We need an AC servo motor to sell to machine tool builders, who will bolt it to their feed axes, mostly with a toothed belt. They already have drives and cables, so it has to drop straight in. Figure on 1,500 a year at a works cost of about €650, with the tooling paid back in two years.

It must give 14.5 N m continuously at standstill, 44 N m peak and 3,000 rpm, without a fan, in a 40 °C shop. The drive has a 300 V DC bus and gives 25 A continuous, 70 A peak. The belt pulls 1 kN at the middle of the shaft end, and the bearings should last 15,000 h at full speed under that. With power off, the shaft must hold 5 N m; the drive does the stopping, and has 24 V, 1 A to release it. Coolant and chips fly about, so IP65. Keep it under 20 kg and within 380 mm behind the mounting face. Nothing may stick out past the 140 mm square flange except on top, where there's 60 mm of room for the power connection; that cable leaves rearward.

What it mates with: 130 j6 pilot, 3.5 mm high, and M10 bolts on a 165 mm circle. Some machines use M8 screws from their own side instead, on a 130 mm circle. The shaft end is 24 k6, reaches 50 mm out, and has an 8 mm key and an M8 centre thread; pulleys use the outer 40 mm. Power plug: MIL-C-5015 shell 22, also carrying the 24 V and an overheat contact. Signal plug: M23, 12 contacts. The drive wants 3 V per 1,000 rpm and three commutation signals, and supplies ±15 V at 150 mA. Some customers will add their own hollow-shaft encoder at the rear, 58 mm across with a 12 mm bore.

**Design reasoning**

**What the belt and the drive ask for**

Distances count rearward from the mounting face. The belt pulls 25 mm in front of it; the bearings' centres lie at 22 and 249.5 mm. The front bearing carries 1,000 × 274.5 / 227.5 = 1,207 N, or 1.24 kN with its share of the 6 kg rotor. The rear one sees about 0.2 kN.

At 3,000 rpm (314 rad/s) the generated voltage must stay well under 300 V. At 44 N m the current must stay under 70 A. Together they fix the winding.

**From the belt to the encoder: decisions**

1. *Order along the shaft: seal, fixed bearing, stator, brake, floating bearing, feedback, free shaft end.* A brake in front of the stator would have to send its leads past the stack, which fills the housing's bore. Behind it, the brake plug comes straight up through the opening for the power leads.

2. *A 122 mm stator in a 140 mm housing.* The M10 bolts need open corners, so the housing is cut back to 45 mm from the axis there. That leaves 6.8 mm of wall round the stator at the corners; a 130 mm stator would leave 2.8 mm.

3. *Six poles, 18 slots, nine coils.* Each coil has 16 turns of two 1.18 mm wires, with three coils in series per phase. Two phases conduct at once, so 192 conductors × 0.75 T (estimated) × 0.12 m × 0.038 m gives about 0.65 N m/A. That means 22.3 A for 14.5 N m, 68 A for 44 N m, and 204 V at full speed.

4. *Samarium-cobalt magnets.* Ferrite is far cheaper, but at about 0.4 T against 1.05 T it needs a 315 mm stack for the same torque. The motor would then be 535 mm long, against 380 allowed. Samarium-cobalt also keeps its magnetisation in a hot rotor.

5. *Four sintered rotor rings, each turned 5° from the last.* This spreads the poles over one 20° slot pitch and smooths the torque without skewed slots. A 57° magnet less 15° of stagger leaves 42°, or 126 electrical degrees, for the 120 that each phase conducts. The rotor's flux is steady, so solid rings do instead of a second stack of laminations, which serves the price. Each ring has four keyways, so one die makes all four positions.

6. *The stator is bonded in.* A shrink fit is quicker, but over 100 K the aluminium bore outgrows the steel by 122 × 11×10⁻⁶ × 100 = 0.13 mm, and any lighter fit lets go. Epoxy fills the 0.07 mm gap and carries heat; a 4 mm pin clocks the stack. The price is that a burnt winding means a new housing too.

7. *A 6206 in front, a 6205 behind.* The 6206 (19.5 kN) lasts (19.5 / 1.24)³ × 10⁶ / 180,000 = 21,600 h. A 6205 in front (14 kN) would last 8,000 h. The front bearing is clamped; the rear one slides against a wave washer, since housing and shaft grow differently.

8. *C45 shaft with a separate seal collar.* The weakest section is the inner end of the pulley's keyway, 15.5 mm behind the belt's pull. Counting only a 20 mm core there, bending is 15.5 N m / 785 mm³ = 20 MPa and torsion 44 N m / 1,571 mm³ = 28 MPa, about 52 MPa combined. Tripled for the keyway's notch, that is 156 MPa; normalised C45 endures about 0.4 × 580 = 230 MPa. Only the seal lip needs hardness, so a hardened collar is pressed on and the shaft stays soft.

9. *A bought spring-applied brake, 6.5 N m, 24 V, 17 W.* Its disc floats on a toothed hub, so shaft growth doesn't alter its air gap and it needs no shims. It holds an axis; it can't stop the motor's full torque.

10. *Brushless tachogenerator and Hall latches.* A brushed tacho gives its voltage directly, but its brushes wear inside a sealed cover. Here a board is to pick the flat tops of three phase voltages. The tacho's stator turns 10° each way for timing.

11. *An elbow on top.* An upright receptacle already takes 20.5 mm, and a straight plug with its cable's bend doesn't fit in the rest. On the rear cover, only 31 mm lies between the encoder and the rim, against a 41.3 mm receptacle flange. The elbow turns the leads rearward and ends 54 mm above the housing.

12. *Sealing.* There are O-rings on both spigots, the shaft cap and the signal receptacle. Flat gaskets under cover, elbow and power receptacle are squeezed from 1.5 to 1.2 mm until metal meets metal. All these and the shaft's lip seal are FKM, because the housing may pass 100 °C. That burns whoever touches it, and the 140 mm limit leaves no room for a guard of its own. Black paint doesn't show the heat, so a yellow hot-surface sign, nominally 50 mm and 46 mm wide over its rounded corners, is stuck on top between rating plate and elbow. The fitting instructions that go with each motor, still to be written, must call for a vented guard on the machine wherever hands can reach the motor. The hazard stays open until the buyer agrees to this.

**How each piece is made at 1,500 a year**

- Housing: 6063-T6 extrusion. The profile brings fins, open corners and screw ports; it is sawn, bored in one chucking, tapped and painted.
- Front flange, rear shield, rear cover, elbow: A356, gravity die cast, machined at fits, seals and screw holes. Sand castings would need more machining, and high-pressure dies cost too much for this volume. Walls get draft and rounded roots.
- Stator and tacho laminations: M400-50A from progressive dies.
- Rotor rings: pressed, sintered, bore ground.
- Shaft: turned, keyways milled, seats ground. Collar: 100Cr6, turned, hardened, ground.
- Bearing retainer: laser-cut steel. Balancing discs: turned brass, which can be drilled.
- Tacho hub, tacho carrier, shaft cap: turned. Tacho insulators: moulded PBT-GF30.
- Slot liners and wedges: polyester. Gaskets: die cut. Rating plate: laser-cut aluminium. Feedback board: FR4, with its headers soldered on; its circuit isn't designed yet.
- Bought: bearings, brake, seal, magnets, receptacles, thermal switches, hot-surface sign, fasteners.

**Closing it up, and opening it again**

1. Press the pins into the housing. Bond, wind, lace and impregnate the stator, with a 140 °C switch on each phase.
2. Lower the stator in from the rear, coated with epoxy, onto its shoulder.
3. Shrink discs and rings onto the shaft; glue and bandage the magnets; balance; fit the brake hub.
4. Clamp the front bearing in the flange, press in the shaft, then fit collar and seal.
5. Guide the rotor in from the front on a fixture, since the magnets pull sideways and the running clearance is 0.5 mm.
6. Build wave washer, bearing and brake into the rear shield. Close it, turning the shaft until the hub finds the disc.
7. Fit and time the feedback, then close cover and cap.
8. Connect brake and earth, fit the elbow, and clip the crimped pins into the power receptacle. Rivet on the rating plate and stick the hot-surface sign behind it.

For service, the cover comes off on a loop of signal lead that reaches its plug. The elbow's two rear screws sit under its neck and need a ball-end key.

**Check against the brief**

- 14.5 N m continuous, no fan, 40 °C: to be tested with a guard round the motor, which may hold back some heat. Copper loss is about 2 × 0.24 Ω × 22.3² = 240 W, and depends on the machine taking heat through the flange; that share must be worked out before release.
- 44 N m peak: to be tested; 68 A of 70 leaves little for saturation. A field calculation must come first, and a shortfall needs more turns.
- 3,000 rpm on 300 V: met by calculation, at 204 V plus about 11 V of resistance drop. 25 A continuous: met by calculation, 22.3 A.
- Bearings, 15,000 h: met for fatigue, 21,600 h; grease life when hot is to be worked out and tested.
- Holding 5 N m on 24 V, 1 A: met, 6.5 N m and 0.7 A.
- IP65: to be tested. The retainer's three screw holes run through the flange and rely on thread locker; if it leaks, they must end blind. With the cap off, the customer's encoder must seal the rear.
- Under 20 kg: met, about 17.5 kg.
- 380 mm behind the face: met, 340 mm over the cap, without the customer's signal plug. That has 67 mm behind the cover's face; the buyer must say whether it counts.
- 140 mm square: met, housing and flange are 140 mm. 60 mm on top, cable rearward: met, 54 mm.
- Pilot and M10 pattern: met with 130 j6 × 3.5 mm and 11 mm holes on 165 mm, though screw recesses interrupt the pilot's rim; four arcs of about 49° and shorter ones remain.
- M8 pattern: met where the machine takes the pilot in a shallow recess. The screws lie on the pilot's own edge, so a plain 130 mm through bore would leave their heads no proper seat. The buyer has yet to say which his machines have.
- Shaft end: met, 24 k6 × 50 mm, 8 mm key, M8 thread; the collar covers 5 mm and leaves 45 for the pulley's 40.
- Both plugs: shells met, 22 and M23, with eight and twelve pins. Whether the pins' layout and wiring suit the customers' cables is still to be asked.
- 3 V per 1,000 rpm and three commutation signals: missed so far. Slots in the tacho carrier set the timing, but the board's circuit isn't in the model. Still to be worked out are the Hall latches' places, the switching from phase to phase and the scaling to 3 V. Supply: 100 mA estimated of 150, to be tested.
- 58 mm encoder: room met; 3 mm clear of the signal receptacle, on 22 mm of 12 mm shaft. How it is sealed and kept from turning isn't in the model; the cover needs a fixing for the types that customers use.
- €650 and two-year payback: not costed; parts and tools must be quoted before release. The extrusion, gravity dies, sintered rings and soft shaft serve them; magnets and brake work against them.

design.py (build123d, millimetres) builds the pieces and their assembly, and ends with product, the parts list, where each made piece names the folder of its shop programs. Its other words: bodies: what moves as one, the first standing still; joins: how the copies of a body hold; joints: a tree, each at 0 in the pose drawn; cables: drawn only; order: each copy with the way it comes from, and how far; show: about six seconds of the product at work; stands: false if it is held, hung or bolted down; mounted: what a wall, door or bench holds; part_of: the larger machine; in_place: wound, tied or threaded where it sits; yearly: how many are made in a year; spec: the ratings, loads, sizes and flows of such a product; drives: what moves each axis; tools: tool points with their payload; tolerances: datums, sizes and fits that matter, by piece. Part 1 of 3:

FILE: design.py
"""Brushless AC servo motor with a 140 mm flange: 14.5 N m, 3000 rpm, holding brake, tachogenerator and Hall commutation.

Round pieces are built about z, which runs from the flange face to the rear, with y up. Their angles count from +x, seen from the rear.
A name that ends in _AT is a distance from the flange face.
"""

import math

from build123d import *


# Frame
FRAME = 140
AXIS_HEIGHT = FRAME / 2
DRAFT, SEAT_DRAFT = 1.5, 0.6
CAST_FILLET = 2
LEAD_IN = 0.5
RELIEF, RELIEF_L = 0.45, 2.5
PILOT_PLAY, SPIGOT_PLAY = 0.04, 0.08
PRESS = 0.04
BEARING_FIT = 0.01  # shaft seats k5, shaft end k6, fixed bore H6, floating bore G6
SEAT_LIMITS, FIXED_BORE_LIMITS, FLOATING_BORE_LIMITS = (0.002, 0.011), (0, 0.019), (0.01, 0.029)  # ISO 286 k5, H6 and G6
PILOT_LIMITS, PILOT_RUNOUT, END_LIMITS, END_RUNOUT = (-0.011, 0.014), 0.05, (0.002, 0.015), 0.02  # IEC 60072: pilot j6, shaft end k6
PITCH = {2.5: 0.45, 3: 0.5, 4: 0.7, 6: 1, 8: 1.25}
TAP_DRILL = {2.5: 2.05, 3: 2.5, 4: 3.3, 6: 5, 8: 6.8}
CLEARANCE = {2.5: 2.9, 3: 3.4, 4: 4.5, 6: 6.6}
DRILL_POINT = 140
GASKET, GASKET_GAP = 1.5, 1.2  # free, and clamped until metal meets metal
CORD, GROOVE_DEPTH, GROOVE_WIDTH = 2, 1.55, 2.7  # O-rings of the spigots
FRONT_O_RING, REAR_O_RING, SMALL_O_RING = 115, 118, 19.5  # bores; the spigots stretch theirs by 1.6%
O_RING_LEAD_L, O_RING_LEAD_ANGLE = 2.2, 20  # the cones that gather them into the housing

# Front flange: IEC 60072 FF165, with the threads of FT130 inward of its bolt holes
FLANGE_T, FLANGE_CORNER, FLANGE_DRAFT = 15.5, 13, 1
PILOT_D, PILOT_H = 130, 3.5
BOLT_CIRCLE, BOLT_HOLE = 165, 11
FACE_CIRCLE, FACE_THREAD, FACE_THREAD_DEPTH, FACE_SPOT = 130, 8, 10, 12
TIE_R, TIE_ANGLE, TIE_THREAD, TIE_DEPTH, TIE_LENGTH = 70.7, 30, 6, 16, 20
TIE_BORE, TIE_BORE_DEPTH, TIE_SPOT = 14, 8, 17
DISH_D, DISH_FLOOR_D, DISH_DEPTH, DISH_FILLET = 103, 98, 7.5, 4
BOSS_D, BOSS_AT, BOSS_FILLET = 60, 4.5, 1.2
SEAL_D, SEAL_W, SEAL_AT = 52, 7, 5
GARTER_D, GARTER_COIL, GARTER_AT = 45, 1.4, 1.8
SEAL_PAD_W, SEAL_PAD_AT, SEAL_PAD_ANGLE = 5, 3, 50  # two pads in the seal's hollow
WEB_BORE, WEB_AT = 49, 14
FRONT_HUB_D, FRONT_POCKET_D = 76, 110
FRONT_RIBS, FRONT_RIB_AT, RIB = 6, 21, 4
SPIGOT_L, GROOVE_FROM = 8, 2.3
RETAINER_CIRCLE, RETAINER_ANGLE, RETAINER_MOUTH, RETAINER_MOUTH_DEPTH = 68, 30, 3.3, 6
RETAINER_THREAD, RETAINER_THREAD_DEPTH, RETAINER_SCREW = 3, 11, 12
RETAINER_D, RETAINER_BORE, RETAINER_T, RETAINER_NIP = FRONT_HUB_D, 55, 3, 0.2  # the bearing stands proud of the hub by the nip, so that the narrowest ring is clamped too
DOWEL_D, DOWEL_L, DOWEL_OUT, DOWEL_DEPTH, DOWEL_R, DOWEL_FIT, DOWEL_PLAY = 3, 8, 3, 5.5, 66.5, 0.02, 0.2

# Housing
HOUSING_END_AT = 232
HOUSING_L = HOUSING_END_AT - FLANGE_T
FACE_W, FLAT_W, CORNER_R = 90, 56, 10
FINS, FIN_T, FIN_DEPTH, FIN_TIP = 3, 2, 4, 0.8
FIN_PITCH = (FACE_W - FLAT_W) / 2 / FINS
FRONT_BORE, REAR_BORE, BORE_LEAD_IN = 120, 123, 1
OPENING_L, OPENING_W, OPENING_OFF, EARTH_OFF = 24, 14, 4.5, -8  # under the elbow
SLEEVE_T, SLEEVE_L, SLEEVE_OUT = 0.7, 10, 2  # lines the opening
STATOR_PIN_D, STATOR_PIN_L, STATOR_PIN_AT, STATOR_PIN_SUNK = 4, 10, 90, 0.4  # under the rating plate; it clocks the stator
PLATE_W, PLATE_L, PLATE_T, PLATE_AT, PLATE_SIDE = 40, 74, 0.5, 66.5, 5
RIVET_D, RIVET_L, RIVET_PITCH, RIVET_HEAD, RIVET_HEAD_H, PLATE_HOLE = 2, 5, 68, 3.5, 1.2, 2.2
SIGN_W, SIGN_T, SIGN_CORNER, SIGN_AT = 50, 0.25, 3, 124  # hot-surface sign, between rating plate and elbow; its width is that before the corners are rounded

# Stator: 18 slots, six poles, single layer
SHEET = 0.5
RESIN = 0.04  # impregnating resin round liners, wedges and coils
STACK, STACK_AT = 120, 56
STATOR_D, STATOR_BORE, STATOR_PLAY = 122, 77, 0.14  # bonded in, since a warm aluminium housing loses its grip on a punched rim
SLOTS, TOOTH_W, SLOT_TOP, SLOT_BOTTOM, SLOT_MOUTH, SLOT_CORNER, PUNCH_CORNER = 18, 6.3, 40, 51, 2.6, 1.5, 0.3
SLOT_ANGLE = 360 / SLOTS
FIRST_SLOT = 60
NOTCH_ANGLE, NOTCH_DEPTH, NOTCH_PLAY = 90, 1.8, 0.2  # behind a tooth, for the housing's pin
LINER_T, LINER_OVER, LINER_BEND = 0.25, 3, 2.4
WEDGE_T, WEDGE_LAP, WEDGE_BEND = 0.5, 3.5, 1  # a cap whose legs lap the liner's from inside
COIL_SPAN, COIL_R, TIER, HEAD_GAP = 3, 47, 9, 3.5
HEAD_W, HEAD_L, HEAD_IN, HEAD_OUT, HEAD_EDGE, HEAD_PAST = 8.5, 8.2, 51.4, 58.4, 2.5, 5
COIL_L = STACK + 2 * HEAD_GAP + 4 * TIER
HEADS_L = 3 * TIER
FRONT_HEADS_AT, REAR_HEADS_AT = STACK_AT - HEAD_GAP - HEADS_L, STACK_AT + STACK + HEAD_GAP
TAPE_T, BINDING_T, LACING_W, LINK_ROOM = 0.35, 0.25, 3, 3.5  # the rear lacing also takes the links and leads
SWITCH_W, SWITCH_T, SWITCH_L, SWITCH_R, SWITCH_SLOTS = 6, 3.5, 9, 47, (0, 17, 16)  # one on each phase

# Rotor: four rings of six magnets, staggered over one slot pitch
# Arc less stagger leaves each phase a flat top of 126 electrical degrees, for the 120 that it conducts
POLES, MAGNET_RINGS, MAGNET_ARC, MAGNET_T, MAGNET_L, MAGNET_GLUE = 6, 4, 57, 4.6, 29.8, 0.02
POLE_PITCH, STAGGER = 360 / POLES, SLOT_ANGLE / MAGNET_RINGS
CORE_D, CORE_BORE, CORE_FIT, CORE_L = 66, 40, 0.04, STACK / MAGNET_RINGS
CORE_RIB_W, CORE_RIB_H, CORE_KEY_L, CORE_KEYWAY, CORE_KEYWAY_R, CORE_CORNER = 1.5, 1, 90, 8.1, 23.5, 0.3
CORE_KEY_POLES = (0, 1, 3, 4)  # a ring has a keyway for each of the four places, each under one of these poles
MAGNET_D = CORE_D + 2 * MAGNET_T
BANDAGE_T, BANDAGE_OVER = 0.4, 3
DISC_T, DISC_FIT = 6, 0.07  # warm brass grows more than the shaft

# Bearings: bore, outside, width, inner ring's outside
FRONT_BEARING, FRONT_BEARING_AT = (30, 62, 16, 40.3), 14  # 22,000 h at 3000 rpm under 1 kN of belt pull
REAR_BEARING, REAR_BEARING_AT = (25, 52, 15, 33.6), 242
RETAINER_AT = FRONT_BEARING_AT + FRONT_BEARING[2]
FRONT_HUB_AT = RETAINER_AT - RETAINER_NIP
WAVE_AT = REAR_BEARING_AT + REAR_BEARING[2]
WAVE_D, WAVE_BORE, WAVE_T, WAVE_H, WAVE_SINK = 51.6, 43.5, 0.6, 2.4, 0.15  # fitted height, and how far it is drawn into each seat

# Holding brake. Its air gap lies within the unit, and its disc floats on the hub, so the shaft's place and growth don't alter it
BRAKE_D, BRAKE_BORE, BRAKE_L, BRAKE_AT = 84, 47, 30, 210
BRAKE_PLATE_T, BRAKE_DISC_D, BRAKE_DISC_T, BRAKE_DISC_ROOM, BRAKE_GAP = 3.5, 72, 5, 75, 0.2
BRAKE_HUB_D, BRAKE_ROOT_D, BRAKE_HUB_L, BRAKE_TEETH, BRAKE_TOOTH, BRAKE_HUB_PLAY, BRAKE_HUB_LEAD = 44.5, 41.5, 25, 15, 4, 0.1, 1.2
BRAKE_CIRCLE, BRAKE_THREAD_DEPTH, BRAKE_SCREW, BRAKE_KEY_L = 71, 9, 12, 20
SOCKET_W, SOCKET_DEPTH, SOCKET_TOP_R, SOCKET_AT, BRAKE_PLUG_W, BRAKE_PLUG_L = 8, 8, 57, 214.5, 6, 23  # the plug stands up through the housing's opening
BRAKE_CLIP_AT = BRAKE_AT + BRAKE_HUB_L
# DIN 471 circlips: groove diameter, groove width, thickness, lug, back
BRAKE_CLIP, BEARING_CLIP = (28.6, 1.6, 1.5, 5, 3.5), (23.9, 1.3, 1.2, 4.4, 3)

# Shaft: end 24 k6 x 50, of which the collar covers 5; key to DIN 6885 A, centre hole to DIN 332 D
END_D, END_L, END_CHAMFER = 24, 50, 1
KEY_W, KEY_H, KEY_L, KEY_SEAT, KEY_BACK, KEY_ANGLE = 8, 7, 40, 4, 0.5, -20
END_KEYWAY = KEY_W - 0.03  # P9
CENTRE_THREAD, CENTRE_DEPTH, CENTRE_CONE = 8, 19, 12
COLLAR_D, COLLAR_OUT, COLLAR_PLAY = 40, 5, 0.3
SHOULDER_D, STOP_D, STOP_L, BRAKE_SEAT_D = 36, 46, 8, 30
TACHO_SEAT_D, TACHO_SEAT_AT, TACHO_FLAT, TACHO_FLAT_L = 16, 261, 1, 6
TAIL_D, TAIL_AT, TAIL_END_AT, TAIL_CENTRE = 12, 289, 335, 4  # second shaft end, for a hollow-shaft encoder of up to 58 across
SHAFT_STEPS = [  # diameter, and where it ends
    (END_D + BEARING_FIT, 0),
    (FRONT_BEARING[0] + BEARING_FIT, RETAINER_AT),
    (SHOULDER_D, STACK_AT - DISC_T - STOP_L),
    (STOP_D, STACK_AT - DISC_T),
    (CORE_BORE, STACK_AT + STACK + DISC_T + 1),
    (SHOULDER_D, BRAKE_AT),
    (BRAKE_SEAT_D, REAR_BEARING_AT),
    (REAR_BEARING[0] + BEARING_FIT, TACHO_SEAT_AT),
    (TACHO_SEAT_D - PILOT_PLAY, TAIL_AT),
    (TAIL_D, TAIL_END_AT),
]

# Rear shield, from the housing's end
SHIELD_T, SHIELD_HIGH, SHIELD_L, DRUM_D, PAD_D, PAD_H, PAD_SPOT_D, PAD_SPOT = 4, 131, 44, 126, 15, 6.5, 11, 1
BAND_FROM, BAND_ARC, BAND_H = 98, 27, 0.6
DRUM_BORE, SHIELD_POCKET_D, SHIELD_WEB, SHIELD_WEB_T = 115, 113, 6.5, 7
REAR_HUB_D, REAR_HUB_L, REAR_HUB_BORE = 61, 31, 44
POST_D, POST_R, POST_ANGLE, POST_THREAD_DEPTH = 10, 42, 30, 10
LUG_D, LUG_R, LUG_ANGLE, LUG_THREAD_DEPTH = 10, 53, 90, 13
RECESS, BRAKE_SPOT_D, BRAKE_SPOT = 3, 8, 13
BRAKE_SEAT = BRAKE_AT + BRAKE_L - HOUSING_END_AT

# Rear cover and shaft cap
COVER_D, COVER_END_AT, COVER_DRAFT, COVER_EDGE = 122, 313, 1, 2
COVER_AT = HOUSING_END_AT + SHIELD_L - RECESS
COVER_L = COVER_END_AT - COVER_AT
COVER_WALL, COVER_PAD_T, COVER_PAD_D, COVER_SCREW, COVER_PLAY = 4, 9, 46, 50, 0.2
SEALING_RING_D, SEALING_RING_T = 8, 1  # under the heads of the cover's screws
CAP_D, CAP_T, CAP_DOME_D, CAP_H, CAP_BORE, CAP_WALL = 43, 3, 24, 27, 16, 2.5
CAP_SPIGOT_D, CAP_SPIGOT_L, CAP_CIRCLE, CAP_CORD, CAP_GROOVE_D, CAP_GROOVE_W = 22, 6, 35, 1.5, 19.6, 2
GUARD_D, GUARD_BORE, GUARD_GAP, CAP_SEAT_DEPTH = 20, 14, 0.7, 6.5  # a tube round the second shaft end, down to the board
CLIP_R, CLIP_D, CLIP_W, CLIP_T, CLIP_REACH, CLIP_SCREW, CLIP_THREAD_DEPTH = 37, 3.6, 6, 0.8, 7, 6, 5.5  # holds the feedback leads
SMALL_THREAD_DEPTH, SMALL_SCREW, SIGNAL_SCREW = 6, 8, 6

# Feedback unit
CARRIER_AT = HOUSING_END_AT + REAR_HUB_L
CARRIER_D, CARRIER_T, CARRIER_WALL_D, CARRIER_L, CARRIER_SPIGOT_L, CARRIER_BORE, CARRIER_ROOM = 94, 3, 74, 17, 3, 38, 56
TIMING_ARC, CARRIER_SCREW, WASHER_D, WASHER_T = 20, 12, 9, 0.8
TACHO_D, TACHO_BORE, TACHO_STACK, TACHO_AT = 60, 37, 8, 271
TACHO_TEETH, TACHO_TOOTH, TACHO_TIP_R, TACHO_YOKE_R, TACHO_MOUTH = 9, 5, 20, 26.5, 2
TACHO_COIL_IN, TACHO_COIL_OUT, TACHO_COIL_T = 21, 24.8, 2.7
TACHO_NOTCH_DEPTH, TACHO_PIN_AT, TACHO_PIN_SUNK = 1.6, 276, 0.2  # the notch lies behind the first tooth of phase U
INSULATOR_D, INSULATOR_BORE, INSULATOR_T, INSULATOR_WALL, INSULATOR_L, INSULATOR_PLAY, INSULATOR_EDGE = 55, 38, 1.2, 0.9, 3, 0.05, 0.5
RING_D, RING_BORE, TACHO_RING_L, POSITION_RING_L, HUB_COLLAR_D, GLUE_GAP = 36, 28, 10, 3, 32, 0.1
TACHO_RING_AT = TACHO_AT + (TACHO_STACK - TACHO_RING_L) / 2
POSITION_RING_AT = TAIL_AT - POSITION_RING_L
SET_SCREW_AT, SET_SCREW_L = (TACHO_RING_AT + TACHO_RING_L + POSITION_RING_AT) / 2, 8
SPACER_L, SPACER_STUD, SPACER_AF, SPACER_R, SPACER_THREAD_DEPTH = 10, 6, 5.5, 33.5, 7
BOARD_D, BOARD_BORE, BOARD_T, BOARD_HOLE, BOARD_SCREW = 76, 16, 1.6, 3.2, 6
BOARD_AT = CARRIER_AT + CARRIER_L + SPACER_L
# Headers of 2 mm pitch: contacts, and the middle of their row on the board
PH_PITCH, PH_W, PH_H, PH_PLUG_H, PH_HOLE = 2, 4.5, 6, 8, 0.75
LATCH_W, LATCH_T, LATCH_CATCH, LATCH_AT = 3, 0.6, 0.4, 2.5
SIGNAL_HEADER, TACHO_HEADER = (8, (0, 21)), (4, (-27, 9))

# Elbow, from the middle of its foot; the hole pattern is that of a MIL-C-5015 shell 22
ELBOW_AT, FOOT_W, FOOT_T, FOOT_CORNER, FOOT_HOLES, FOOT_SCREW = 208.5, 41.3, 7, 4, 31.75, 12
TOWER_W, TOWER_H, FLUTE_R, TOWER_EDGE, NECK_FROM = 37, 52, 3.5, 2.2, 28
MOUTH_H, MOUTH_FROM, MOUTH_TO = 33.5, 19, 26.5
ELBOW_EDGE, ELBOW_BLEND = 1, 0.7  # rounded edges of foot and mouth, and the blends where the tower meets them
LOW_HEAD_H, LOW_HEAD_KEY = 2, 2  # the foot's screws, DIN 7984 M3
TOWER_BORE, TOWER_ROOF, MOUTH_BORE, MOUTH_THREAD_DEPTH, GASKET_SEAT_D = 29, 4, 25, 7, 38.5
BARREL_BORE, BARREL_DEPTH = 32.2, 5.5  # takes the 31.75 rear barrel of the shell 22
FOOT_PILOT_H, FOOT_PILOT_PLAY, FOOT_LEAD_IN = 1.2, 0.15, 0.3  # enters the gasket's seat in the housing
FOOT_SEAT_DEPTH = FOOT_PILOT_H + GASKET_GAP

# Receptacles: flange, its thickness, hole pitch, screw, barrel, its length, its bore, rear barrel, its length
POWER = dict(flange=FOOT_W, t=2.5, holes=FOOT_HOLES, screw=3, barrel=34.9, length=18, bore=30, boss=31.75, boss_l=5)  # thread 1 3/8-18 UNEF
SIGNAL = dict(flange=26, t=2.5, holes=19.8, screw=2.5, barrel=23, length=18, bore=19, boss=19.8, boss_l=5)  # thread M23 x 1
SIGNAL_R, SIGNAL_HOLE, SIGNAL_GROOVE_D, SIGNAL_GROOVE_DEPTH, CUP_L = 45, 20, 23.6, 1.15, 4
LUG_T, LUG_RING, LUG_REACH, LUG_BARREL, LUG_H = 1, 8.5, 7.5, 5, 10  # earth lug
LOCK_WASHER_D, LOCK_WASHER_T, LOCK_WASHER_TEETH = 8, 0.5, 11

UP, DOWN = (Align.CENTER, Align.CENTER, Align.MIN), (Align.CENTER, Align.CENTER, Align.MAX)


def polar(r, angle):
    return (r * math.cos(math.radians(angle)), r * math.sin(math.radians(angle)))


def circle_of(count, r, start=0):
    return [polar(r, start + 360 * k / count) for k in range(count)]


def square_of(pitch, x=0, y=0):
    return [(x + i * pitch / 2, y + j * pitch / 2) for i, j in ((1, 1), (-1, 1), (-1, -1), (1, -1))]


def lean(height, angle=DRAFT):
    return height * math.tan(math.radians(angle))


SIDE_TIES = [polar(TIE_R, a) for a in (TIE_ANGLE, 180 - TIE_ANGLE, 180 + TIE_ANGLE, -TIE_ANGLE)]
TOP_TIES = [(y, x) for x, y in SIDE_TIES]
RETAINER_HOLES = circle_of(3, RETAINER_CIRCLE / 2, RETAINER_ANGLE)
BRAKE_HOLES = circle_of(3, BRAKE_CIRCLE / 2, LUG_ANGLE)
POSTS = circle_of(3, POST_R, POST_ANGLE)
LUGS = circle_of(3, LUG_R, LUG_ANGLE)
SPACERS = circle_of(3, SPACER_R, LUG_ANGLE)
CAP_HOLES = circle_of(3, CAP_CIRCLE / 2, LUG_ANGLE)
SIGNAL_HOLES = square_of(SIGNAL["holes"], 0, -SIGNAL_R)
BRAKE_DOWEL = (BRAKE_CIRCLE / 2, 0)
# Pins as (x, y, diameter): size 8 for the phases and earth, size 16 for brake and thermal switches
POWER_PINS = [*[(x, y, 3.6) for x, y in circle_of(4, 7, 0)], *[(x, y, 1.6) for x, y in circle_of(4, 9.5, 45)]]
SIGNAL_PINS = [(x, y, 1) for x, y in (*circle_of(9, 6, 90), *circle_of(3, 2.2, 90))]


def rounded(points):
    """Each corner of a closed outline as (start, middle, end) of its arc; a sharp corner is one point."""
    corners = []
    for before, p, after in zip(points[-1:] + points[:-1], points, points[1:] + points[:1]):
        corner = Vector(*p[:2])
        if len(p) == 2:
            corners.append((corner,))
            continue
        u, v = ((Vector(*q[:2]) - corner).normalized() for q in (before, after))
        half = math.acos(u.dot(v)) / 2
        corners.append((corner + u * (p[2] / math.tan(half)), corner + (u + v).normalized() * (p[2] / math.sin(half) - p[2]), corner + v * (p[2] / math.tan(half))))
    return corners


def outline(points, plane=Plane.XY):
    """A closed sketch through (u, v) points; a third number rounds that corner."""
    corners = rounded(list(points))
    arcs = [Edge.make_three_point_arc(*c) for c in corners if len(c) == 3]
    lines = [Edge.make_line(a[-1], b[0]) for a, b in zip(corners, corners[1:] + corners[:1]) if (a[-1] - b[0]).length > 1e-6]
    face = Face(Wire(arcs + lines))
    return plane * (face if face.normal_at().Z > 0 else -face)


def section(points):
    """The half section of a round piece, from (radius, z) points."""
    return outline(points, Plane.XZ)


def drill_depth(thread, depth):
    """How deep the core hole of a blind thread is, to its shoulder."""
    return depth + 2 * PITCH[thread]


def point_length(d):
    return d / 2 / math.tan(math.radians(DRILL_POINT / 2))


def blind_hole(d, depth):
    """A drilled hole with its point, down from each present location."""
    with Locations((0, 0, -depth)):
        Cylinder(d / 2, depth, align=UP, mode=Mode.SUBTRACT)
        Cone(0, d / 2, point_length(d), align=DOWN, mode=Mode.SUBTRACT)


def tapped_hole(thread, depth):
    """A blind thread with its core hole, down from each present location."""
    blind_hole(TAP_DRILL[thread], drill_depth(thread, depth))
    Cylinder(thread / 2, depth, align=DOWN, mode=Mode.SUBTRACT)


def from_front(points, z):
    """Locations for holes that are drilled toward the rear."""
    return [Location((x, y, z), (180, 0, 0)) for x, y in points]


def from_rear(points, z):
    return [Location((x, y, z)) for x, y in points]


def relief(r, z):
    """The undercut in a bore's corner, from the wall to the shoulder at z, so that a lamination seats."""
    return [(r, z + RELIEF_L), (r + RELIEF, z + RELIEF_L / 2), (r + RELIEF, z, RELIEF)]


def spigot(d, root, way):
    """The outside of a spigot with its O-ring groove and lead-in, from its root to its end."""
    r = (d - SPIGOT_PLAY) / 2
    floor = d / 2 - GROOVE_DEPTH
    steps = [(r, 0), (r, GROOVE_FROM), (floor, GROOVE_FROM), (floor, GROOVE_FROM + GROOVE_WIDTH), (r, GROOVE_FROM + GROOVE_WIDTH), (r, SPIGOT_L - LEAD_IN), (r - LEAD_IN, SPIGOT_L)]
    return [(radius, root + way * z) for radius, z in steps]


# ---------------------------------------------------------------- Castings and housing

PILOT = [(PILOT_D / 2, 0), (PILOT_D / 2, LEAD_IN - PILOT_H), (PILOT_D / 2 - LEAD_IN, -PILOT_H)]
DISH = [(DISH_D / 2, -PILOT_H), (DISH_FLOOR_D / 2, DISH_DEPTH, DISH_FILLET), (BOSS_D / 2 + lean(DISH_DEPTH - BOSS_AT, 5), DISH_DEPTH, BOSS_FILLET), (BOSS_D / 2, BOSS_AT, BOSS_FILLET)]
FRONT_POCKET = [
    (FRONT_HUB_D / 2, FRONT_HUB_AT),
    (FRONT_HUB_D / 2 + lean(FRONT_HUB_AT - WEB_AT, 2 * DRAFT), WEB_AT, CAST_FILLET),
    (FRONT_POCKET_D / 2 - lean(FLANGE_T + SPIGOT_L - WEB_AT, 2 * DRAFT), WEB_AT, CAST_FILLET),
    (FRONT_POCKET_D / 2, FLANGE_T + SPIGOT_L),
]
FLANGE_BORES = [  # from the hub's face to the boss
    ((FRONT_BEARING[1] + BEARING_FIT) / 2 + LEAD_IN, FRONT_HUB_AT),
    ((FRONT_BEARING[1] + BEARING_FIT) / 2, FRONT_HUB_AT - LEAD_IN),
    ((FRONT_BEARING[1] + BEARING_FIT) / 2, FRONT_BEARING_AT),
    (WEB_BORE / 2, FRONT_BEARING_AT),
    (WEB_BORE / 2, SEAL_AT + SEAL_W),
    (SEAL_D / 2, SEAL_AT + SEAL_W),
    (SEAL_D / 2, BOSS_AT + LEAD_IN),
    (SEAL_D / 2 + LEAD_IN, BOSS_AT),
]


def ribs(inner, outer, count, start, top, floor):
    """Drafted radial ribs between two radii; they reach 1 into hub, wall and floor."""
    with BuildPart() as part:
        with BuildSketch(Plane.XY.offset(top)):
            with PolarLocations((inner + outer) / 2, count, start):
                Rectangle(outer - inner + 2, RIB)
        extrude(amount=floor - 1 - top, taper=-2 * DRAFT)
    return part.part


def flange_ribs():
    return ribs(FRONT_HUB_D / 2, FRONT_POCKET_D / 2, FRONT_RIBS, 0, FRONT_RIB_AT, WEB_AT)


def make_front_flange():
    with BuildPart() as flange:
        with BuildSketch(Plane.XY.offset(FLANGE_T)):
            RectangleRounded(FRAME, FRAME, FLANGE_CORNER)
        extrude(amount=-FLANGE_T, taper=FLANGE_DRAFT)
        Cylinder(FRONT_POCKET_D / 2 + 1, 2 * FLANGE_T, mode=Mode.SUBTRACT)
        revolve(section([*PILOT, *DISH, *FLANGE_BORES[::-1], *FRONT_POCKET, *spigot(FRONT_BORE, FLANGE_T, 1)[::-1]]), Axis.Z)
        add(flange_ribs())
        with Locations(*from_front(circle_of(4, BOLT_CIRCLE / 2, 45), 0)):
            CounterSinkHole(BOLT_HOLE / 2, BOLT_HOLE / 2 + LEAD_IN, counter_sink_angle=90)
        with Locations(*from_front(SIDE_TIES + TOP_TIES, 0)):
            CounterBoreHole(CLEARANCE[TIE_THREAD] / 2, TIE_BORE / 2, TIE_BORE_DEPTH)
            Cylinder(TIE_SPOT / 2, PILOT_H, align=UP, mode=Mode.SUBTRACT)
        with Locations(*from_front(circle_of(4, FACE_CIRCLE / 2, 45), 0)):
            tapped_hole(FACE_THREAD, FACE_THREAD_DEPTH)
            Cylinder(FACE_SPOT / 2, PILOT_H, align=UP, mode=Mode.SUBTRACT)
        with Locations(*from_rear(RETAINER_HOLES, FRONT_HUB_AT)):
            CounterBoreHole(TAP_DRILL[RETAINER_THREAD] / 2, RETAINER_THREAD / 2, RETAINER_THREAD_DEPTH)
        with Locations(*from_front(RETAINER_HOLES, DISH_DEPTH)):
            blind_hole(RETAINER_MOUTH, RETAINER_MOUTH_DEPTH)
        with Locations((DOWEL_R, 0, FLANGE_T)):
            blind_hole(DOWEL_D + DOWEL_PLAY, DOWEL_OUT + 1)
    return flange.part


def housing_corners():
    """The extruded profile's outside, as (x, y, radius)."""
    a, root = FRAME / 2, FRAME / 2 - FIN_DEPTH
    eighth = []
    for k in range(FINS):
        near = FLAT_W / 2 + k * FIN_PITCH
        far = near + FIN_PITCH - FIN_T
        eighth += [(a, near, FIN_TIP), (root, near, 2 * FIN_TIP), (root, far, 2 * FIN_TIP), (a, far, FIN_TIP)]
    eighth.append((a, FACE_W / 2, FIN_TIP))
    quarter = [*eighth, (FACE_W / 2, FACE_W / 2, CORNER_R), *[(y, x, r) for x, y, r in eighth[::-1]]]
    return [(x * c - y * s, x * s + y * c, r) for c, s in ((1, 0), (0, 1), (-1, 0), (0, -1)) for x, y, r in quarter]


HOUSING_BORES = [  # from the rear face to the front
    (REAR_BORE / 2 + lean(O_RING_LEAD_L, O_RING_LEAD_ANGLE), HOUSING_L),
    (REAR_BORE / 2, HOUSING_L - O_RING_LEAD_L),
    (REAR_BORE / 2, STACK_AT + STACK - FLANGE_T + 3),
    (STATOR_D / 2, STACK_AT + STACK - FLANGE_T + 1),
    *relief(STATOR_D / 2, STACK_AT - FLANGE_T),
    (FRONT_BORE / 2, STACK_AT - FLANGE_T),
    (FRONT_BORE / 2, O_RING_LEAD_L),
    (FRONT_BORE / 2 + lean(O_RING_LEAD_L, O_RING_LEAD_ANGLE), 0),
]
HOUSING_TOP = Plane((0, FRAME / 2, -FLANGE_T), x_dir=(-1, 0, 0), z_dir=(0, 1, 0))  # its y is the distance from the flange face
RIVETS = [(-PLATE_SIDE, PLATE_AT + side * RIVET_PITCH / 2) for side in (-1, 1)]


def make_housing():
    with BuildPart() as housing:
        extrude(outline(housing_corners()), amount=HOUSING_L, dir=(0, 0, 1))
        revolve(section([*HOUSING_BORES, (0, 0), (0, HOUSING_L)]), Axis.Z, mode=Mode.SUBTRACT)
        with Locations(*SIDE_TIES, *TOP_TIES):
            Hole(TAP_DRILL[TIE_THREAD] / 2)  # extruded screw ports
        with Locations(*from_front(TOP_TIES, 0), *from_rear(SIDE_TIES, HOUSING_L)):
            Cylinder(TIE_THREAD / 2, TIE_DEPTH, align=DOWN, mode=Mode.SUBTRACT)
        with Locations(*from_front([(DOWEL_R, 0)], 0), (DOWEL_R, 0, HOUSING_L)):
            blind_hole(DOWEL_D - 0.2, DOWEL_DEPTH + 0.6)
            Cylinder((DOWEL_D - DOWEL_FIT) / 2, DOWEL_DEPTH, align=DOWN, mode=Mode.SUBTRACT)
        with BuildSketch(HOUSING_TOP):
            with Locations((0, ELBOW_AT + OPENING_OFF)):
                SlotOverall(OPENING_L, OPENING_W)
            with Locations((0, ELBOW_AT + EARTH_OFF)):
                Circle(4 / 2)
        extrude(amount=-OPENING_W, mode=Mode.SUBTRACT)
        with Locations(HOUSING_TOP):
            with Locations(*square_of(FOOT_HOLES, 0, ELBOW_AT)):
                tapped_hole(3, SMALL_THREAD_DEPTH)
            with Locations(*RIVETS):
                blind_hole(RIVET_D, RIVET_L + 0.5)
            with Locations((0, ELBOW_AT)):  # seat of the elbow's gasket and pilot
                Cylinder(GASKET_SEAT_D / 2, FOOT_SEAT_DEPTH, align=DOWN, mode=Mode.SUBTRACT)
                Cone(GASKET_SEAT_D / 2, GASKET_SEAT_D / 2 + FOOT_LEAD_IN, FOOT_LEAD_IN, align=DOWN, mode=Mode.SUBTRACT)
            with Locations((0, STATOR_PIN_AT)):
                Cylinder((STATOR_PIN_D - DOWEL_FIT) / 2, STATOR_PIN_L, align=DOWN, mode=Mode.SUBTRACT)
    return housing.part


DRUM_ROOT_R = DRUM_D / 2 + lean(SHIELD_L - SHIELD_T)
SHIELD_FLOOR = SHIELD_WEB + SHIELD_WEB_T
SHIELD_ROOM = [  # from the rim to the hub's end
    (DRUM_BORE / 2, SHIELD_L - RECESS),
    (DRUM_BORE / 2 - lean(SHIELD_L - RECESS - SHIELD_FLOOR), SHIELD_FLOOR, CAST_FILLET),
    (REAR_HUB_D / 2 + lean(REAR_HUB_L - SHIELD_FLOOR), SHIELD_FLOOR, CAST_FILLET),
    (REAR_HUB_D / 2, REAR_HUB_L),
]
SHIELD_POCKET = [(SHIELD_POCKET_D / 2 - lean(SPIGOT_L + SHIELD_WEB, 2 * DRAFT), SHIELD_WEB, CAST_FILLET), (SHIELD_POCKET_D / 2, -SPIGOT_L)]
SHIELD_BORES = [  # from the web to the hub's end
    ((BRAKE_D + PILOT_PLAY) / 2 + LEAD_IN, SHIELD_WEB),
    ((BRAKE_D + PILOT_PLAY) / 2, SHIELD_WEB + LEAD_IN),
    ((BRAKE_D + PILOT_PLAY) / 2, BRAKE_SEAT),
    (REAR_BEARING[1] / 2 + BEARING_FIT + BORE_LEAD_IN, BRAKE_SEAT),
    (REAR_BEARING[1] / 2 + BEARING_FIT, BRAKE_SEAT + BORE_LEAD_IN),
    (REAR_BEARING[1] / 2 + BEARING_FIT, WAVE_AT + WAVE_H - HOUSING_END_AT),
    (REAR_HUB_BORE / 2, WAVE_AT + WAVE_H - HOUSING_END_AT),
    (REAR_HUB_BORE / 2, REAR_HUB_L - LEAD_IN),
    (REAR_HUB_BORE / 2 + LEAD_IN, REAR_HUB_L),
]
SHIELD_RIM = [(COVER_D / 2 + LEAD_IN, SHIELD_L), (COVER_D / 2, SHIELD_L - LEAD_IN), (COVER_D / 2, SHIELD_L - RECESS)]


def shield_corners():
    """The plate follows the housing's outline, without its grooves, and is lower at top and bottom."""
    b = FACE_W / 2
    quarter = [(FRAME / 2, b, CAST_FILLET), (b, b, CORNER_R), (b, SHIELD_HIGH / 2, 2 * CAST_FILLET)]
    half = quarter + [(-x, y, r) for x, y, r in quarter[::-1]]
    return half + [(-x, -y, r) for x, y, r in half]


def lug_sketch(z):
    """The three lugs for the cover's screws, which grow out of the wall."""
    with BuildSketch(Plane.XY.offset(z)) as lugs:
        with PolarLocations(LUG_R, 3, LUG_ANGLE):
            Circle(LUG_D / 2)
            Rectangle(DRUM_BORE / 2 + 1 - LUG_R, LUG_D, align=(Align.MIN, Align.CENTER))
    return lugs.sketch


def shield_plate(stock=0):
    with BuildPart() as plate:
        extrude(outline(shield_corners(), Plane.XY.offset(-stock)), amount=SHIELD_T + stock, dir=(0, 0, 1), taper=DRAFT)
        with BuildSketch(Plane.XY.offset(SHIELD_T)):
            with Locations(*SIDE_TIES):
                Circle(PAD_D / 2)
        extrude(amount=PAD_H + PAD_SPOT - SHIELD_T, taper=2 * DRAFT)
        Hole(REAR_BORE / 2 - 2)
    return plate.part


def shield_features(stock=0):
    """The low band on the drum, and inside it the cover's lugs and the tacho's posts on their ribs."""
    band = [(DRUM_ROOT_R - 1, SHIELD_T), (DRUM_ROOT_R + BAND_H, SHIELD_T), (DRUM_D / 2 + BAND_H, SHIELD_L), (DRUM_D / 2 - 1, SHIELD_L)]
    with BuildPart() as features:
        revolve(outline(band, Plane.XZ.rotated((0, 0, BAND_FROM))), Axis.Z, BAND_ARC)
        extrude(lug_sketch(SHIELD_L - RECESS + stock), amount=SHIELD_FLOOR - 1 - SHIELD_L + RECESS - stock, taper=-DRAFT)
        with BuildSketch(Plane.XY.offset(REAR_HUB_L + stock)):
            with Locations(*POSTS):
                Circle(POST_D / 2)
        extrude(amount=SHIELD_FLOOR - 1 - REAR_HUB_L - stock, taper=-DRAFT)
        add(ribs(REAR_HUB_D / 2, DRUM_BORE / 2, 3, POST_ANGLE, REAR_HUB_L - RIB, SHIELD_FLOOR))
    return features.part


def make_rear_shield():
    with BuildPart() as shield:
        add(shield_plate())
        drum = [(DRUM_ROOT_R, 0), (DRUM_ROOT_R, SHIELD_T), (DRUM_D / 2, SHIELD_L)]
        revolve(section([*drum, *SHIELD_RIM, *SHIELD_ROOM, *SHIELD_BORES[::-1], *SHIELD_POCKET, *spigot(REAR_BORE, 0, -1)[::-1]]), Axis.Z)
        add(shield_features())
        with Locations(*from_rear(SIDE_TIES, PAD_H + PAD_SPOT)):
            CounterBoreHole(CLEARANCE[TIE_THREAD] / 2, PAD_SPOT_D / 2, PAD_SPOT)
        with Locations((DOWEL_R, 0)):
            Hole((DOWEL_D + DOWEL_PLAY) / 2)
        with Locations(BRAKE_DOWEL):
            Hole((DOWEL_D - DOWEL_FIT) / 2)
        with Locations(*from_rear(BRAKE_HOLES, SHIELD_FLOOR + CAST_FILLET + 1)):
            CounterBoreHole(CLEARANCE[4] / 2, BRAKE_SPOT_D / 2, SHIELD_FLOOR + CAST_FILLET + 1 - BRAKE_SPOT)
        with Locations(*from_rear(POSTS, REAR_HUB_L)):
            tapped_hole(4, POST_THREAD_DEPTH)
        with Locations(*from_rear(LUGS, SHIELD_L - RECESS)):
            tapped_hole(4, LUG_THREAD_DEPTH)
    return shield.part


COVER_BORE_R = DRUM_BORE / 2 - 0.5
COVER_LUG_END = COVER_BORE_R - 0.6
COVER_FLOOR = COVER_L - COVER_WALL
COVER_PILOT = [(COVER_BORE_R, GASKET_GAP), ((COVER_D - COVER_PLAY) / 2, GASKET_GAP), ((COVER_D - COVER_PLAY) / 2, RECESS + 1)]
COVER_END_R = (COVER_D - COVER_PLAY) / 2 - lean(COVER_L - RECESS - 1, COVER_DRAFT)
COVER_ROOM = (COVER_BORE_R - lean(COVER_FLOOR - GASKET_GAP), COVER_FLOOR, CAST_FILLET)


COVER_PAD_AT = COVER_L - COVER_PAD_T
GUARD_END = BOARD_AT + BOARD_T + GUARD_GAP - COVER_AT
GUARD_ROOT_R = GUARD_D / 2 + lean(COVER_PAD_AT - GUARD_END, 2 * DRAFT)
CLIP_HOLE = (CLIP_R - CLIP_REACH, 0)


def cover_features(rim):
    """The screws' lugs from the rim to the end wall, the pad that takes the threads of cap, receptacle and clip, and the shaft's guard."""
    with BuildPart() as features:
        extrude(lug_sketch(rim), amount=COVER_FLOOR + 1 - rim, taper=-COVER_DRAFT)
        with BuildSketch(Plane.XY.offset(COVER_PAD_AT)):
            Circle(COVER_PAD_D / 2)
            with Locations((0, -SIGNAL_R)):
                Rectangle(SIGNAL["flange"] + 2, SIGNAL_R + 10)
            SlotCenterPoint((CLIP_R / 2, 0), (CLIP_R, 0), LUG_D)
            Circle(COVER_BORE_R + 0.5, mode=Mode.INTERSECT)
        extrude(amount=COVER_PAD_T - COVER_WALL + 1, taper=-2 * DRAFT)
        root = [(GUARD_ROOT_R, COVER_PAD_AT, 2 * CAST_FILLET), (COVER_PAD_D / 2 - 1, COVER_PAD_AT), (COVER_PAD_D / 2 - 1, COVER_FLOOR)]
        revolve(section([(0, GUARD_END), (GUARD_D / 2, GUARD_END), *root, (0, COVER_FLOOR)]), Axis.Z)
    return features.part


def make_rear_cover():
    with BuildPart() as cover:
        revolve(section([*COVER_PILOT, (COVER_END_R, COVER_L, COVER_EDGE), (0, COVER_L), (0, COVER_FLOOR), COVER_ROOM]), Axis.Z)
        add(cover_features(0))
        with BuildSketch():  # the lugs stand proud of the rim, and set the gasket's squeeze
            Circle(COVER_D / 2)
            Circle(COVER_LUG_END, mode=Mode.SUBTRACT)
        extrude(amount=GASKET_GAP, mode=Mode.SUBTRACT)
        with Locations(*LUGS):
            Hole(CLEARANCE[4] / 2)
        with Locations((0, 0, COVER_L)):
            CounterBoreHole(GUARD_BORE / 2, CAP_SPIGOT_D / 2, CAP_SEAT_DEPTH)
            Cone(CAP_SPIGOT_D / 2, CAP_SPIGOT_D / 2 + LEAD_IN, LEAD_IN, align=DOWN, mode=Mode.SUBTRACT)
        with Locations(*from_front([CLIP_HOLE], COVER_PAD_AT)):
            tapped_hole(3, CLIP_THREAD_DEPTH)
        with Locations((0, -SIGNAL_R, COVER_L)):
            CounterBoreHole(SIGNAL_HOLE / 2, SIGNAL_GROOVE_D / 2, SIGNAL_GROOVE_DEPTH)
        with Locations(*from_rear(CAP_HOLES, COVER_L)):
            tapped_hole(3, SMALL_THREAD_DEPTH)
        with Locations(*from_rear(SIGNAL_HOLES, COVER_L)):
            tapped_hole(SIGNAL["screw"], SMALL_THREAD_DEPTH)
    return cover.part


CAP_GROOVE_FROM = (CAP_SPIGOT_L - CAP_GROOVE_W) / 2


def make_shaft_cap():
    r = (CAP_SPIGOT_D - PILOT_PLAY) / 2
    groove = [(r, -CAP_GROOVE_FROM - CAP_GROOVE_W), (CAP_GROOVE_D / 2, -CAP_GROOVE_FROM - CAP_GROOVE_W), (CAP_GROOVE_D / 2, -CAP_GROOVE_FROM), (r, -CAP_GROOVE_FROM)]
    with BuildPart() as cap:
        revolve(section([
            (0, CAP_H - CAP_WALL), (CAP_BORE / 2, CAP_H - CAP_WALL), (CAP_BORE / 2, -CAP_SPIGOT_L), (r - LEAD_IN, -CAP_SPIGOT_L), (r, LEAD_IN - CAP_SPIGOT_L), *groove,
            (r, 0), (CAP_D / 2, 0), (CAP_D / 2, CAP_T - LEAD_IN), (CAP_D / 2 - LEAD_IN, CAP_T), (CAP_DOME_D / 2, CAP_T, 1), (CAP_DOME_D / 2, CAP_H, COVER_EDGE), (0, CAP_H),
        ]), Axis.Z)
        with Locations(*CAP_HOLES):
            Hole(CLEARANCE[3] / 2)
    return cap.part


def edges_on(part, plane):
    """The edges of a half elbow that lie in a plane, but not in its parting."""
    return [edge for edge in part.edges() if edge.center().X > 0.1 and all(abs(plane.to_local_coords(edge.position_at(t)).Z) < 0.001 for t in (0, 0.5, 1))]


def elbow_half(stock=0):
    """The outside of the elbow on one side of its parting; stock lies on the two faces that are milled."""
    w, f = TOWER_W / 2, FOOT_W / 2
    flute = FOOT_HOLES / 2 - FLUTE_R
    slope = lambda z, sign=1: Plane((0, 0, z), z_dir=(sign * math.sin(math.radians(DRAFT)), 0, math.cos(math.radians(DRAFT))))
    foot_top = Plane((FOOT_HOLES / 2, 0, FOOT_T), z_dir=(lean(1, SEAT_DRAFT), 0, 1))
    neck = slope(NECK_FROM - lean(w), -1)
    flange_front = Plane((f, MOUTH_FROM, 0), z_dir=(-lean(1), 1, 0))
    with BuildPart() as half:
        # tower, with a flute for the front screw and a rounded roof
        extrude(outline([(0, -w), (flute, lean(flute) - w, TOWER_EDGE), (flute, -flute, FLUTE_R), (w, lean(w - flute) - flute, TOWER_EDGE), (w, MOUTH_FROM + 1), (0, MOUTH_FROM + 1)]), amount=TOWER_H + 1, dir=(0, 0, 1))
        split(bisect_by=slope(TOWER_H), keep=Keep.BOTTOM)
        roof = half.faces().sort_by(Axis.Z)[-1]
        fillet([e for e in roof.edges() if e.center().X > 0.1 and e.center().Y < MOUTH_FROM], TOWER_EDGE - 0.1)
        # the rear flute ends under the neck
        with BuildPart(mode=Mode.SUBTRACT) as recess:
            extrude(outline([(w + 1, flute - lean(w + 1 - flute)), (flute, flute, FLUTE_R), (flute, f + 1), (w + 1, f + 1)]), amount=NECK_FROM + 1, dir=(0, 0, 1))
            split(bisect_by=neck, keep=Keep.BOTTOM)
            fillet([e for e in edges_on(recess, neck) if e.center().X < w and e.center().Y < f], ELBOW_EDGE)
        fillet([e for e in edges_on(half, Plane.YZ.offset(w)) if flute - 1 < e.center().Y < MOUTH_FROM and e.center().Z < NECK_FROM + 1], ELBOW_EDGE)
        # the wall between foot and mouth
        with BuildPart(mode=Mode.SUBTRACT):
            extrude(outline([(0, w), (flute + 1, w - lean(flute + 1)), (flute + 1, f + 1), (0, f + 1)]), amount=MOUTH_H - f + 1, dir=(0, 0, 1))
            split(bisect_by=slope(MOUTH_H - f, -1), keep=Keep.BOTTOM)
        # foot, with the least draft on top, where the screws' heads bear
        with BuildPart() as foot:
            extrude(outline([(0, -f), (f, lean(f) - f, FOOT_CORNER), (f, f - lean(f), FOOT_CORNER), (0, f)], Plane.XY.offset(-stock)), amount=FOOT_T + 1 + stock, dir=(0, 0, 1))
            split(bisect_by=foot_top, keep=Keep.BOTTOM)
            fillet(edges_on(foot, foot_top), ELBOW_EDGE)
        # mouth flange
        with BuildPart() as flange:
            face = [(0, MOUTH_H - f), (f, MOUTH_H - f + lean(f), FOOT_CORNER), (f, MOUTH_H + f - lean(f), FOOT_CORNER), (0, MOUTH_H + f)]
            extrude(outline(face, Plane.XZ.offset(-MOUTH_TO - stock)), amount=MOUTH_TO + stock - MOUTH_FROM + 1, dir=(0, -1, 0))
            split(bisect_by=flange_front, keep=Keep.TOP)
            fillet(edges_on(flange, flange_front), ELBOW_EDGE)
        fillet([e for e in edges_on(half, foot_top) if max(e.center().X, abs(e.center().Y)) < w + 0.1], ELBOW_BLEND)
        fillet([e for e in edges_on(half, flange_front) if e.center().X < w + 0.1 and NECK_FROM < e.center().Z < TOWER_H], ELBOW_BLEND)
    return half.part


def tower_core(stock=0):
    top = TOWER_H - TOWER_ROOF
    return section([(0, -stock), (TOWER_BORE / 2 + lean(stock), -stock), (TOWER_BORE / 2 - lean(top), top, CAST_FILLET), (0, top)])


MOUTH = Plane((0, MOUTH_TO, MOUTH_H), x_dir=(-1, 0, 0), z_dir=(0, 1, 0))


def mouth_core(stock=0):
    with BuildPart() as core:
        with Locations(MOUTH.offset(stock)):
            Cone(MOUTH_BORE / 2 - lean(MOUTH_TO), MOUTH_BORE / 2 + lean(stock), MOUTH_TO + stock, align=DOWN)
    return core.part

def make_elbow():
    with BuildPart() as elbow:
        add(elbow_half())
        mirror(about=Plane.YZ)
        Cylinder((GASKET_SEAT_D - FOOT_PILOT_PLAY) / 2, FOOT_PILOT_H, align=DOWN)
        revolve(tower_core(FOOT_PILOT_H), Axis.Z, mode=Mode.SUBTRACT)
        add(mouth_core(), mode=Mode.SUBTRACT)
        with Locations(MOUTH):
            Cylinder(GASKET_SEAT_D / 2, GASKET_GAP, align=DOWN, mode=Mode.SUBTRACT)
            Cylinder(BARREL_BORE / 2, BARREL_DEPTH, align=DOWN, mode=Mode.SUBTRACT)
            with Locations(*square_of(FOOT_HOLES)[:2]):
                tapped_hole(3, MOUTH_THREAD_DEPTH)
            with Locations(*square_of(FOOT_HOLES)[2:]):
                Cylinder(3 / 2, MOUTH_TO - MOUTH_FROM + 1, align=DOWN, mode=Mode.SUBTRACT)
        with Locations(*square_of(FOOT_HOLES)):
            Cylinder(CLEARANCE[3] / 2, FOOT_T + 1, align=UP, mode=Mode.SUBTRACT)
    return elbow.part


def make_rating_plate():
    with BuildPart() as plate:
        with BuildSketch():
            RectangleRounded(PLATE_W, PLATE_L, PLATE_T)
            with GridLocations(0, RIVET_PITCH, 1, 2):
                Circle(PLATE_HOLE / 2, mode=Mode.SUBTRACT)
        extrude(amount=PLATE_T)
    return plate.part


def make_bearing_retainer():
    with BuildPart() as retainer:
        with BuildSketch():
            Circle(RETAINER_D / 2)
            Circle(RETAINER_BORE / 2, mode=Mode.SUBTRACT)
            with Locations(*RETAINER_HOLES):
                Circle(CLEARANCE[RETAINER_THREAD] / 2, mode=Mode.SUBTRACT)
        extrude(amount=RETAINER_T)
    return retainer.part


# ---------------------------------------------------------------- Gaskets

ELBOW_GASKET = (GASKET_SEAT_D - 1, BARREL_BORE + 0.8)
COVER_GASKET = (COVER_D - 0.4, DRUM_BORE - 0.4)


def make_elbow_gasket():
    return ring(*ELBOW_GASKET, GASKET)


def make_cover_gasket():
    return ring(*COVER_GASKET, GASKET)


def ring(outer, bore, length):
    with BuildPart() as part:
        with BuildSketch():
            Circle(outer / 2)
            Circle(bore / 2, mode=Mode.SUBTRACT)
        extrude(amount=length)
    return part.part


# ---------------------------------------------------------------- Stator


def slot_flank(x, inset=0):
    """Half the slot's width at x; the teeth have parallel flanks."""
    a = math.radians(SLOT_ANGLE / 2)
    return x * math.tan(a) - (TOOTH_W / 2 + inset) / math.cos(a)


def slot_sketch(top, inset=0):
    """The room of the slot on +x, from top outward; what lies in it rounds the two outer corners."""
    bottom, bend = SLOT_BOTTOM - inset, [LINER_BEND - inset] if inset else []
    return outline([(top, -slot_flank(top, inset)), (bottom, -slot_flank(bottom, inset), *bend), (bottom, slot_flank(bottom, inset), *bend), (top, slot_flank(top, inset))])


def slot_punch():
    with BuildSketch() as punch:
        add(slot_sketch(SLOT_TOP))
        chamfer(punch.vertices().group_by(Axis.X)[0], PUNCH_CORNER)
        chamfer(punch.vertices().group_by(Axis.X)[-1], SLOT_CORNER)
        with Locations((SLOT_TOP, 0)):
            Rectangle(2 * (SLOT_TOP - STATOR_BORE / 2 + 1), SLOT_MOUTH)
    return punch.sketch


def notch_punch(rim_d, pin_d, depth, angle=0):
    """The notch in a lamination's rim, for the pin that clocks its stack."""
    with BuildSketch() as punch:
        with PolarLocations((rim_d - STATOR_PLAY) / 2 - depth, 1, angle):
            RectangleRounded(depth + 2 * PUNCH_CORNER, pin_d + NOTCH_PLAY, PUNCH_CORNER, align=(Align.MIN, Align.CENTER))
    return punch.sketch


STATOR_NOTCH = (STATOR_D, STATOR_PIN_D, NOTCH_DEPTH, NOTCH_ANGLE - FIRST_SLOT)


def make_stator_lamination():
    punch, notch = slot_punch(), notch_punch(*STATOR_NOTCH)
    with BuildPart() as lamination:
        with BuildSketch():
            Circle((STATOR_D - STATOR_PLAY) / 2)
            Circle(STATOR_BORE / 2, mode=Mode.SUBTRACT)
            with PolarLocations(0, SLOTS):
                add(punch, mode=Mode.SUBTRACT)
            add(notch, mode=Mode.SUBTRACT)
        extrude(amount=SHEET)
    return lamination.part


LINER_TOP, WEDGE_TOP = SLOT_TOP + PUNCH_CORNER, SLOT_TOP + RESIN
WEDGE_END = WEDGE_TOP + WEDGE_LAP
WEDGE_INSET = LINER_T + 2 * RESIN
LAP_INSET = WEDGE_INSET + WEDGE_T + RESIN
COIL_TOP, COIL_INSET = WEDGE_TOP + WEDGE_T + RESIN, LINER_T + 2 * RESIN
LINER_L = STACK + 2 * LINER_OVER


def make_slot_liner():  # it runs up to the tooth tips
    outer, inner = slot_sketch(LINER_TOP, RESIN), slot_sketch(SLOT_TOP, RESIN + LINER_T)
    with BuildPart() as liner:
        with BuildSketch():
            add(outer)
            add(inner, mode=Mode.SUBTRACT)
        extrude(amount=LINER_L, dir=(0, 0, 1))
    return liner.part


def mirrored(half):
    """A whole outline from its half on +y."""
    return [*half, *[(x, -y, *r) for x, y, *r in half[::-1]]]


def wedge_corners():
    """The drawn profile's outline, as (x, y, radius)."""
    under, inset = WEDGE_TOP + WEDGE_T, WEDGE_INSET + WEDGE_T
    back = [(WEDGE_TOP, slot_flank(WEDGE_TOP, WEDGE_INSET), WEDGE_BEND), (WEDGE_END, slot_flank(WEDGE_END, WEDGE_INSET), WEDGE_T / 3)]
    hollow = [(WEDGE_END, slot_flank(WEDGE_END, inset), WEDGE_T / 3), (under, slot_flank(under, inset), WEDGE_BEND - WEDGE_T)]
    return mirrored(back + hollow)


def make_slot_wedge():
    with BuildPart() as wedge:
        extrude(outline(wedge_corners()), amount=LINER_L, dir=(0, 0, 1))
    return wedge.part


def head_sketch(z=0, tape=0):
    """The section of a winding head in the tier that starts at z, at the angle where the head begins."""
    with BuildSketch(Plane.XZ.rotated((0, 0, -HEAD_PAST - tape))) as head:
        with Locations(((HEAD_IN + HEAD_OUT) / 2, z + TIER / 2)):
            RectangleRounded(HEAD_OUT - HEAD_IN + 2 * tape, HEAD_L + 2 * tape, HEAD_EDGE + tape)
    return head.sketch


def winding_head(z=0):
    """The bundle turns outward from both its slots, and runs round behind the other phases."""
    span = COIL_SPAN * SLOT_ANGLE
    with BuildPart() as head:
        revolve(head_sketch(z), Axis.Z, span + 2 * HEAD_PAST)
        for angle in (0, span):
            with BuildSketch(Plane.YZ.rotated((0, 0, angle)).offset(COIL_R)):
                with Locations((0, z + TIER / 2)):
                    RectangleRounded(HEAD_W, HEAD_L - 0.4, HEAD_EDGE)
            extrude(amount=(HEAD_IN + HEAD_OUT) / 2 - COIL_R)
    return head.part


def make_stator_coil():  # 16 turns of two 1.18 mm wires, drawn as a bundle
    lap, full, bottom = WEDGE_END + RESIN, WEDGE_END + LINER_T, SLOT_BOTTOM - COIL_INSET
    side = outline(mirrored([
        (COIL_TOP, slot_flank(COIL_TOP, LAP_INSET), WEDGE_BEND - WEDGE_T), (lap, slot_flank(lap, LAP_INSET)),
        (full, slot_flank(full, COIL_INSET)), (bottom, slot_flank(bottom, COIL_INSET), LINER_BEND - COIL_INSET),
    ]))
    heads = [winding_head(z) for z in (0, COIL_L - TIER)]
    with BuildPart() as coil:
        with BuildSketch():
            with PolarLocations(0, 2, 0, COIL_SPAN * SLOT_ANGLE, endpoint=True):
                add(side)
        extrude(amount=COIL_L, dir=(0, 0, 1))
        add(heads)
    return coil.part


def make_head_tape():  # wraps one head, and parts it from the other phases and the frame
    head = winding_head()
    with BuildPart() as tape:
        revolve(head_sketch(tape=TAPE_T), Axis.Z, COIL_SPAN * SLOT_ANGLE + 2 * (HEAD_PAST + TAPE_T))
        add(head, mode=Mode.SUBTRACT)
    return tape.part


def head_binding(length):
    """A band round the three tiers of heads, laced through them behind every second tooth."""
    inner, outer = HEAD_IN - TAPE_T - RESIN, HEAD_OUT + TAPE_T
    with BuildPart() as binding:
        Cylinder(outer + BINDING_T, HEADS_L, align=UP)
        Hole(outer)
        for k in range(SLOTS // 2):
            with BuildSketch(Plane.XZ.rotated((0, 0, (2 * k + 0.5) * SLOT_ANGLE))):
                with Locations(((inner + outer) / 2, length / 2)):
                    Rectangle(outer - inner + 2 * BINDING_T, length + 2 * BINDING_T)
                    Rectangle(outer - inner, length, mode=Mode.SUBTRACT)
        extrude(amount=LACING_W / 2, both=True)
    return binding.part


def make_front_binding():
    return head_binding(HEADS_L)


def make_rear_binding():
    return head_binding(HEADS_L + LINK_ROOM)


def make_thermal_switch():
    with BuildPart() as switch:
        Box(SWITCH_W, SWITCH_T, SWITCH_L, align=UP)
        fillet(switch.edges().filter_by(Axis.Z), 0.8)
    return switch.part


# ---------------------------------------------------------------- Rotor


def shaft_profile(steps=SHAFT_STEPS):
    """(radius, z) from the tip to the tail, with a lead-in at every step."""
    points = [(END_D / 2 - END_CHAMFER, -END_L), (steps[0][0] / 2, END_CHAMFER - END_L)]
    for (d, end), (following, _) in zip(steps, steps[1:] + [(0, 0)]):
        if following > d:
            points += [(d / 2, end), (following / 2 - LEAD_IN, end), (following / 2, end + LEAD_IN)]
        else:
            points += [(d / 2, end - LEAD_IN), (d / 2 - LEAD_IN, end), (following / 2, end)]
    return points


CLIP_GROOVES = [(BRAKE_CLIP_AT, *BRAKE_CLIP[:2]), (WAVE_AT, *BEARING_CLIP[:2])]
END_KEY_AT = -END_L + KEY_BACK + KEY_L / 2
CORE_KEY_AT, BRAKE_KEY_AT = STACK_AT + STACK / 2, BRAKE_AT + BRAKE_HUB_L / 2


def beside_shaft(r, z):
    """A plane along the shaft on its +x side, with x along the axis."""
    return Plane((r, 0, z), x_dir=(0, 0, 1), z_dir=(1, 0, 0))
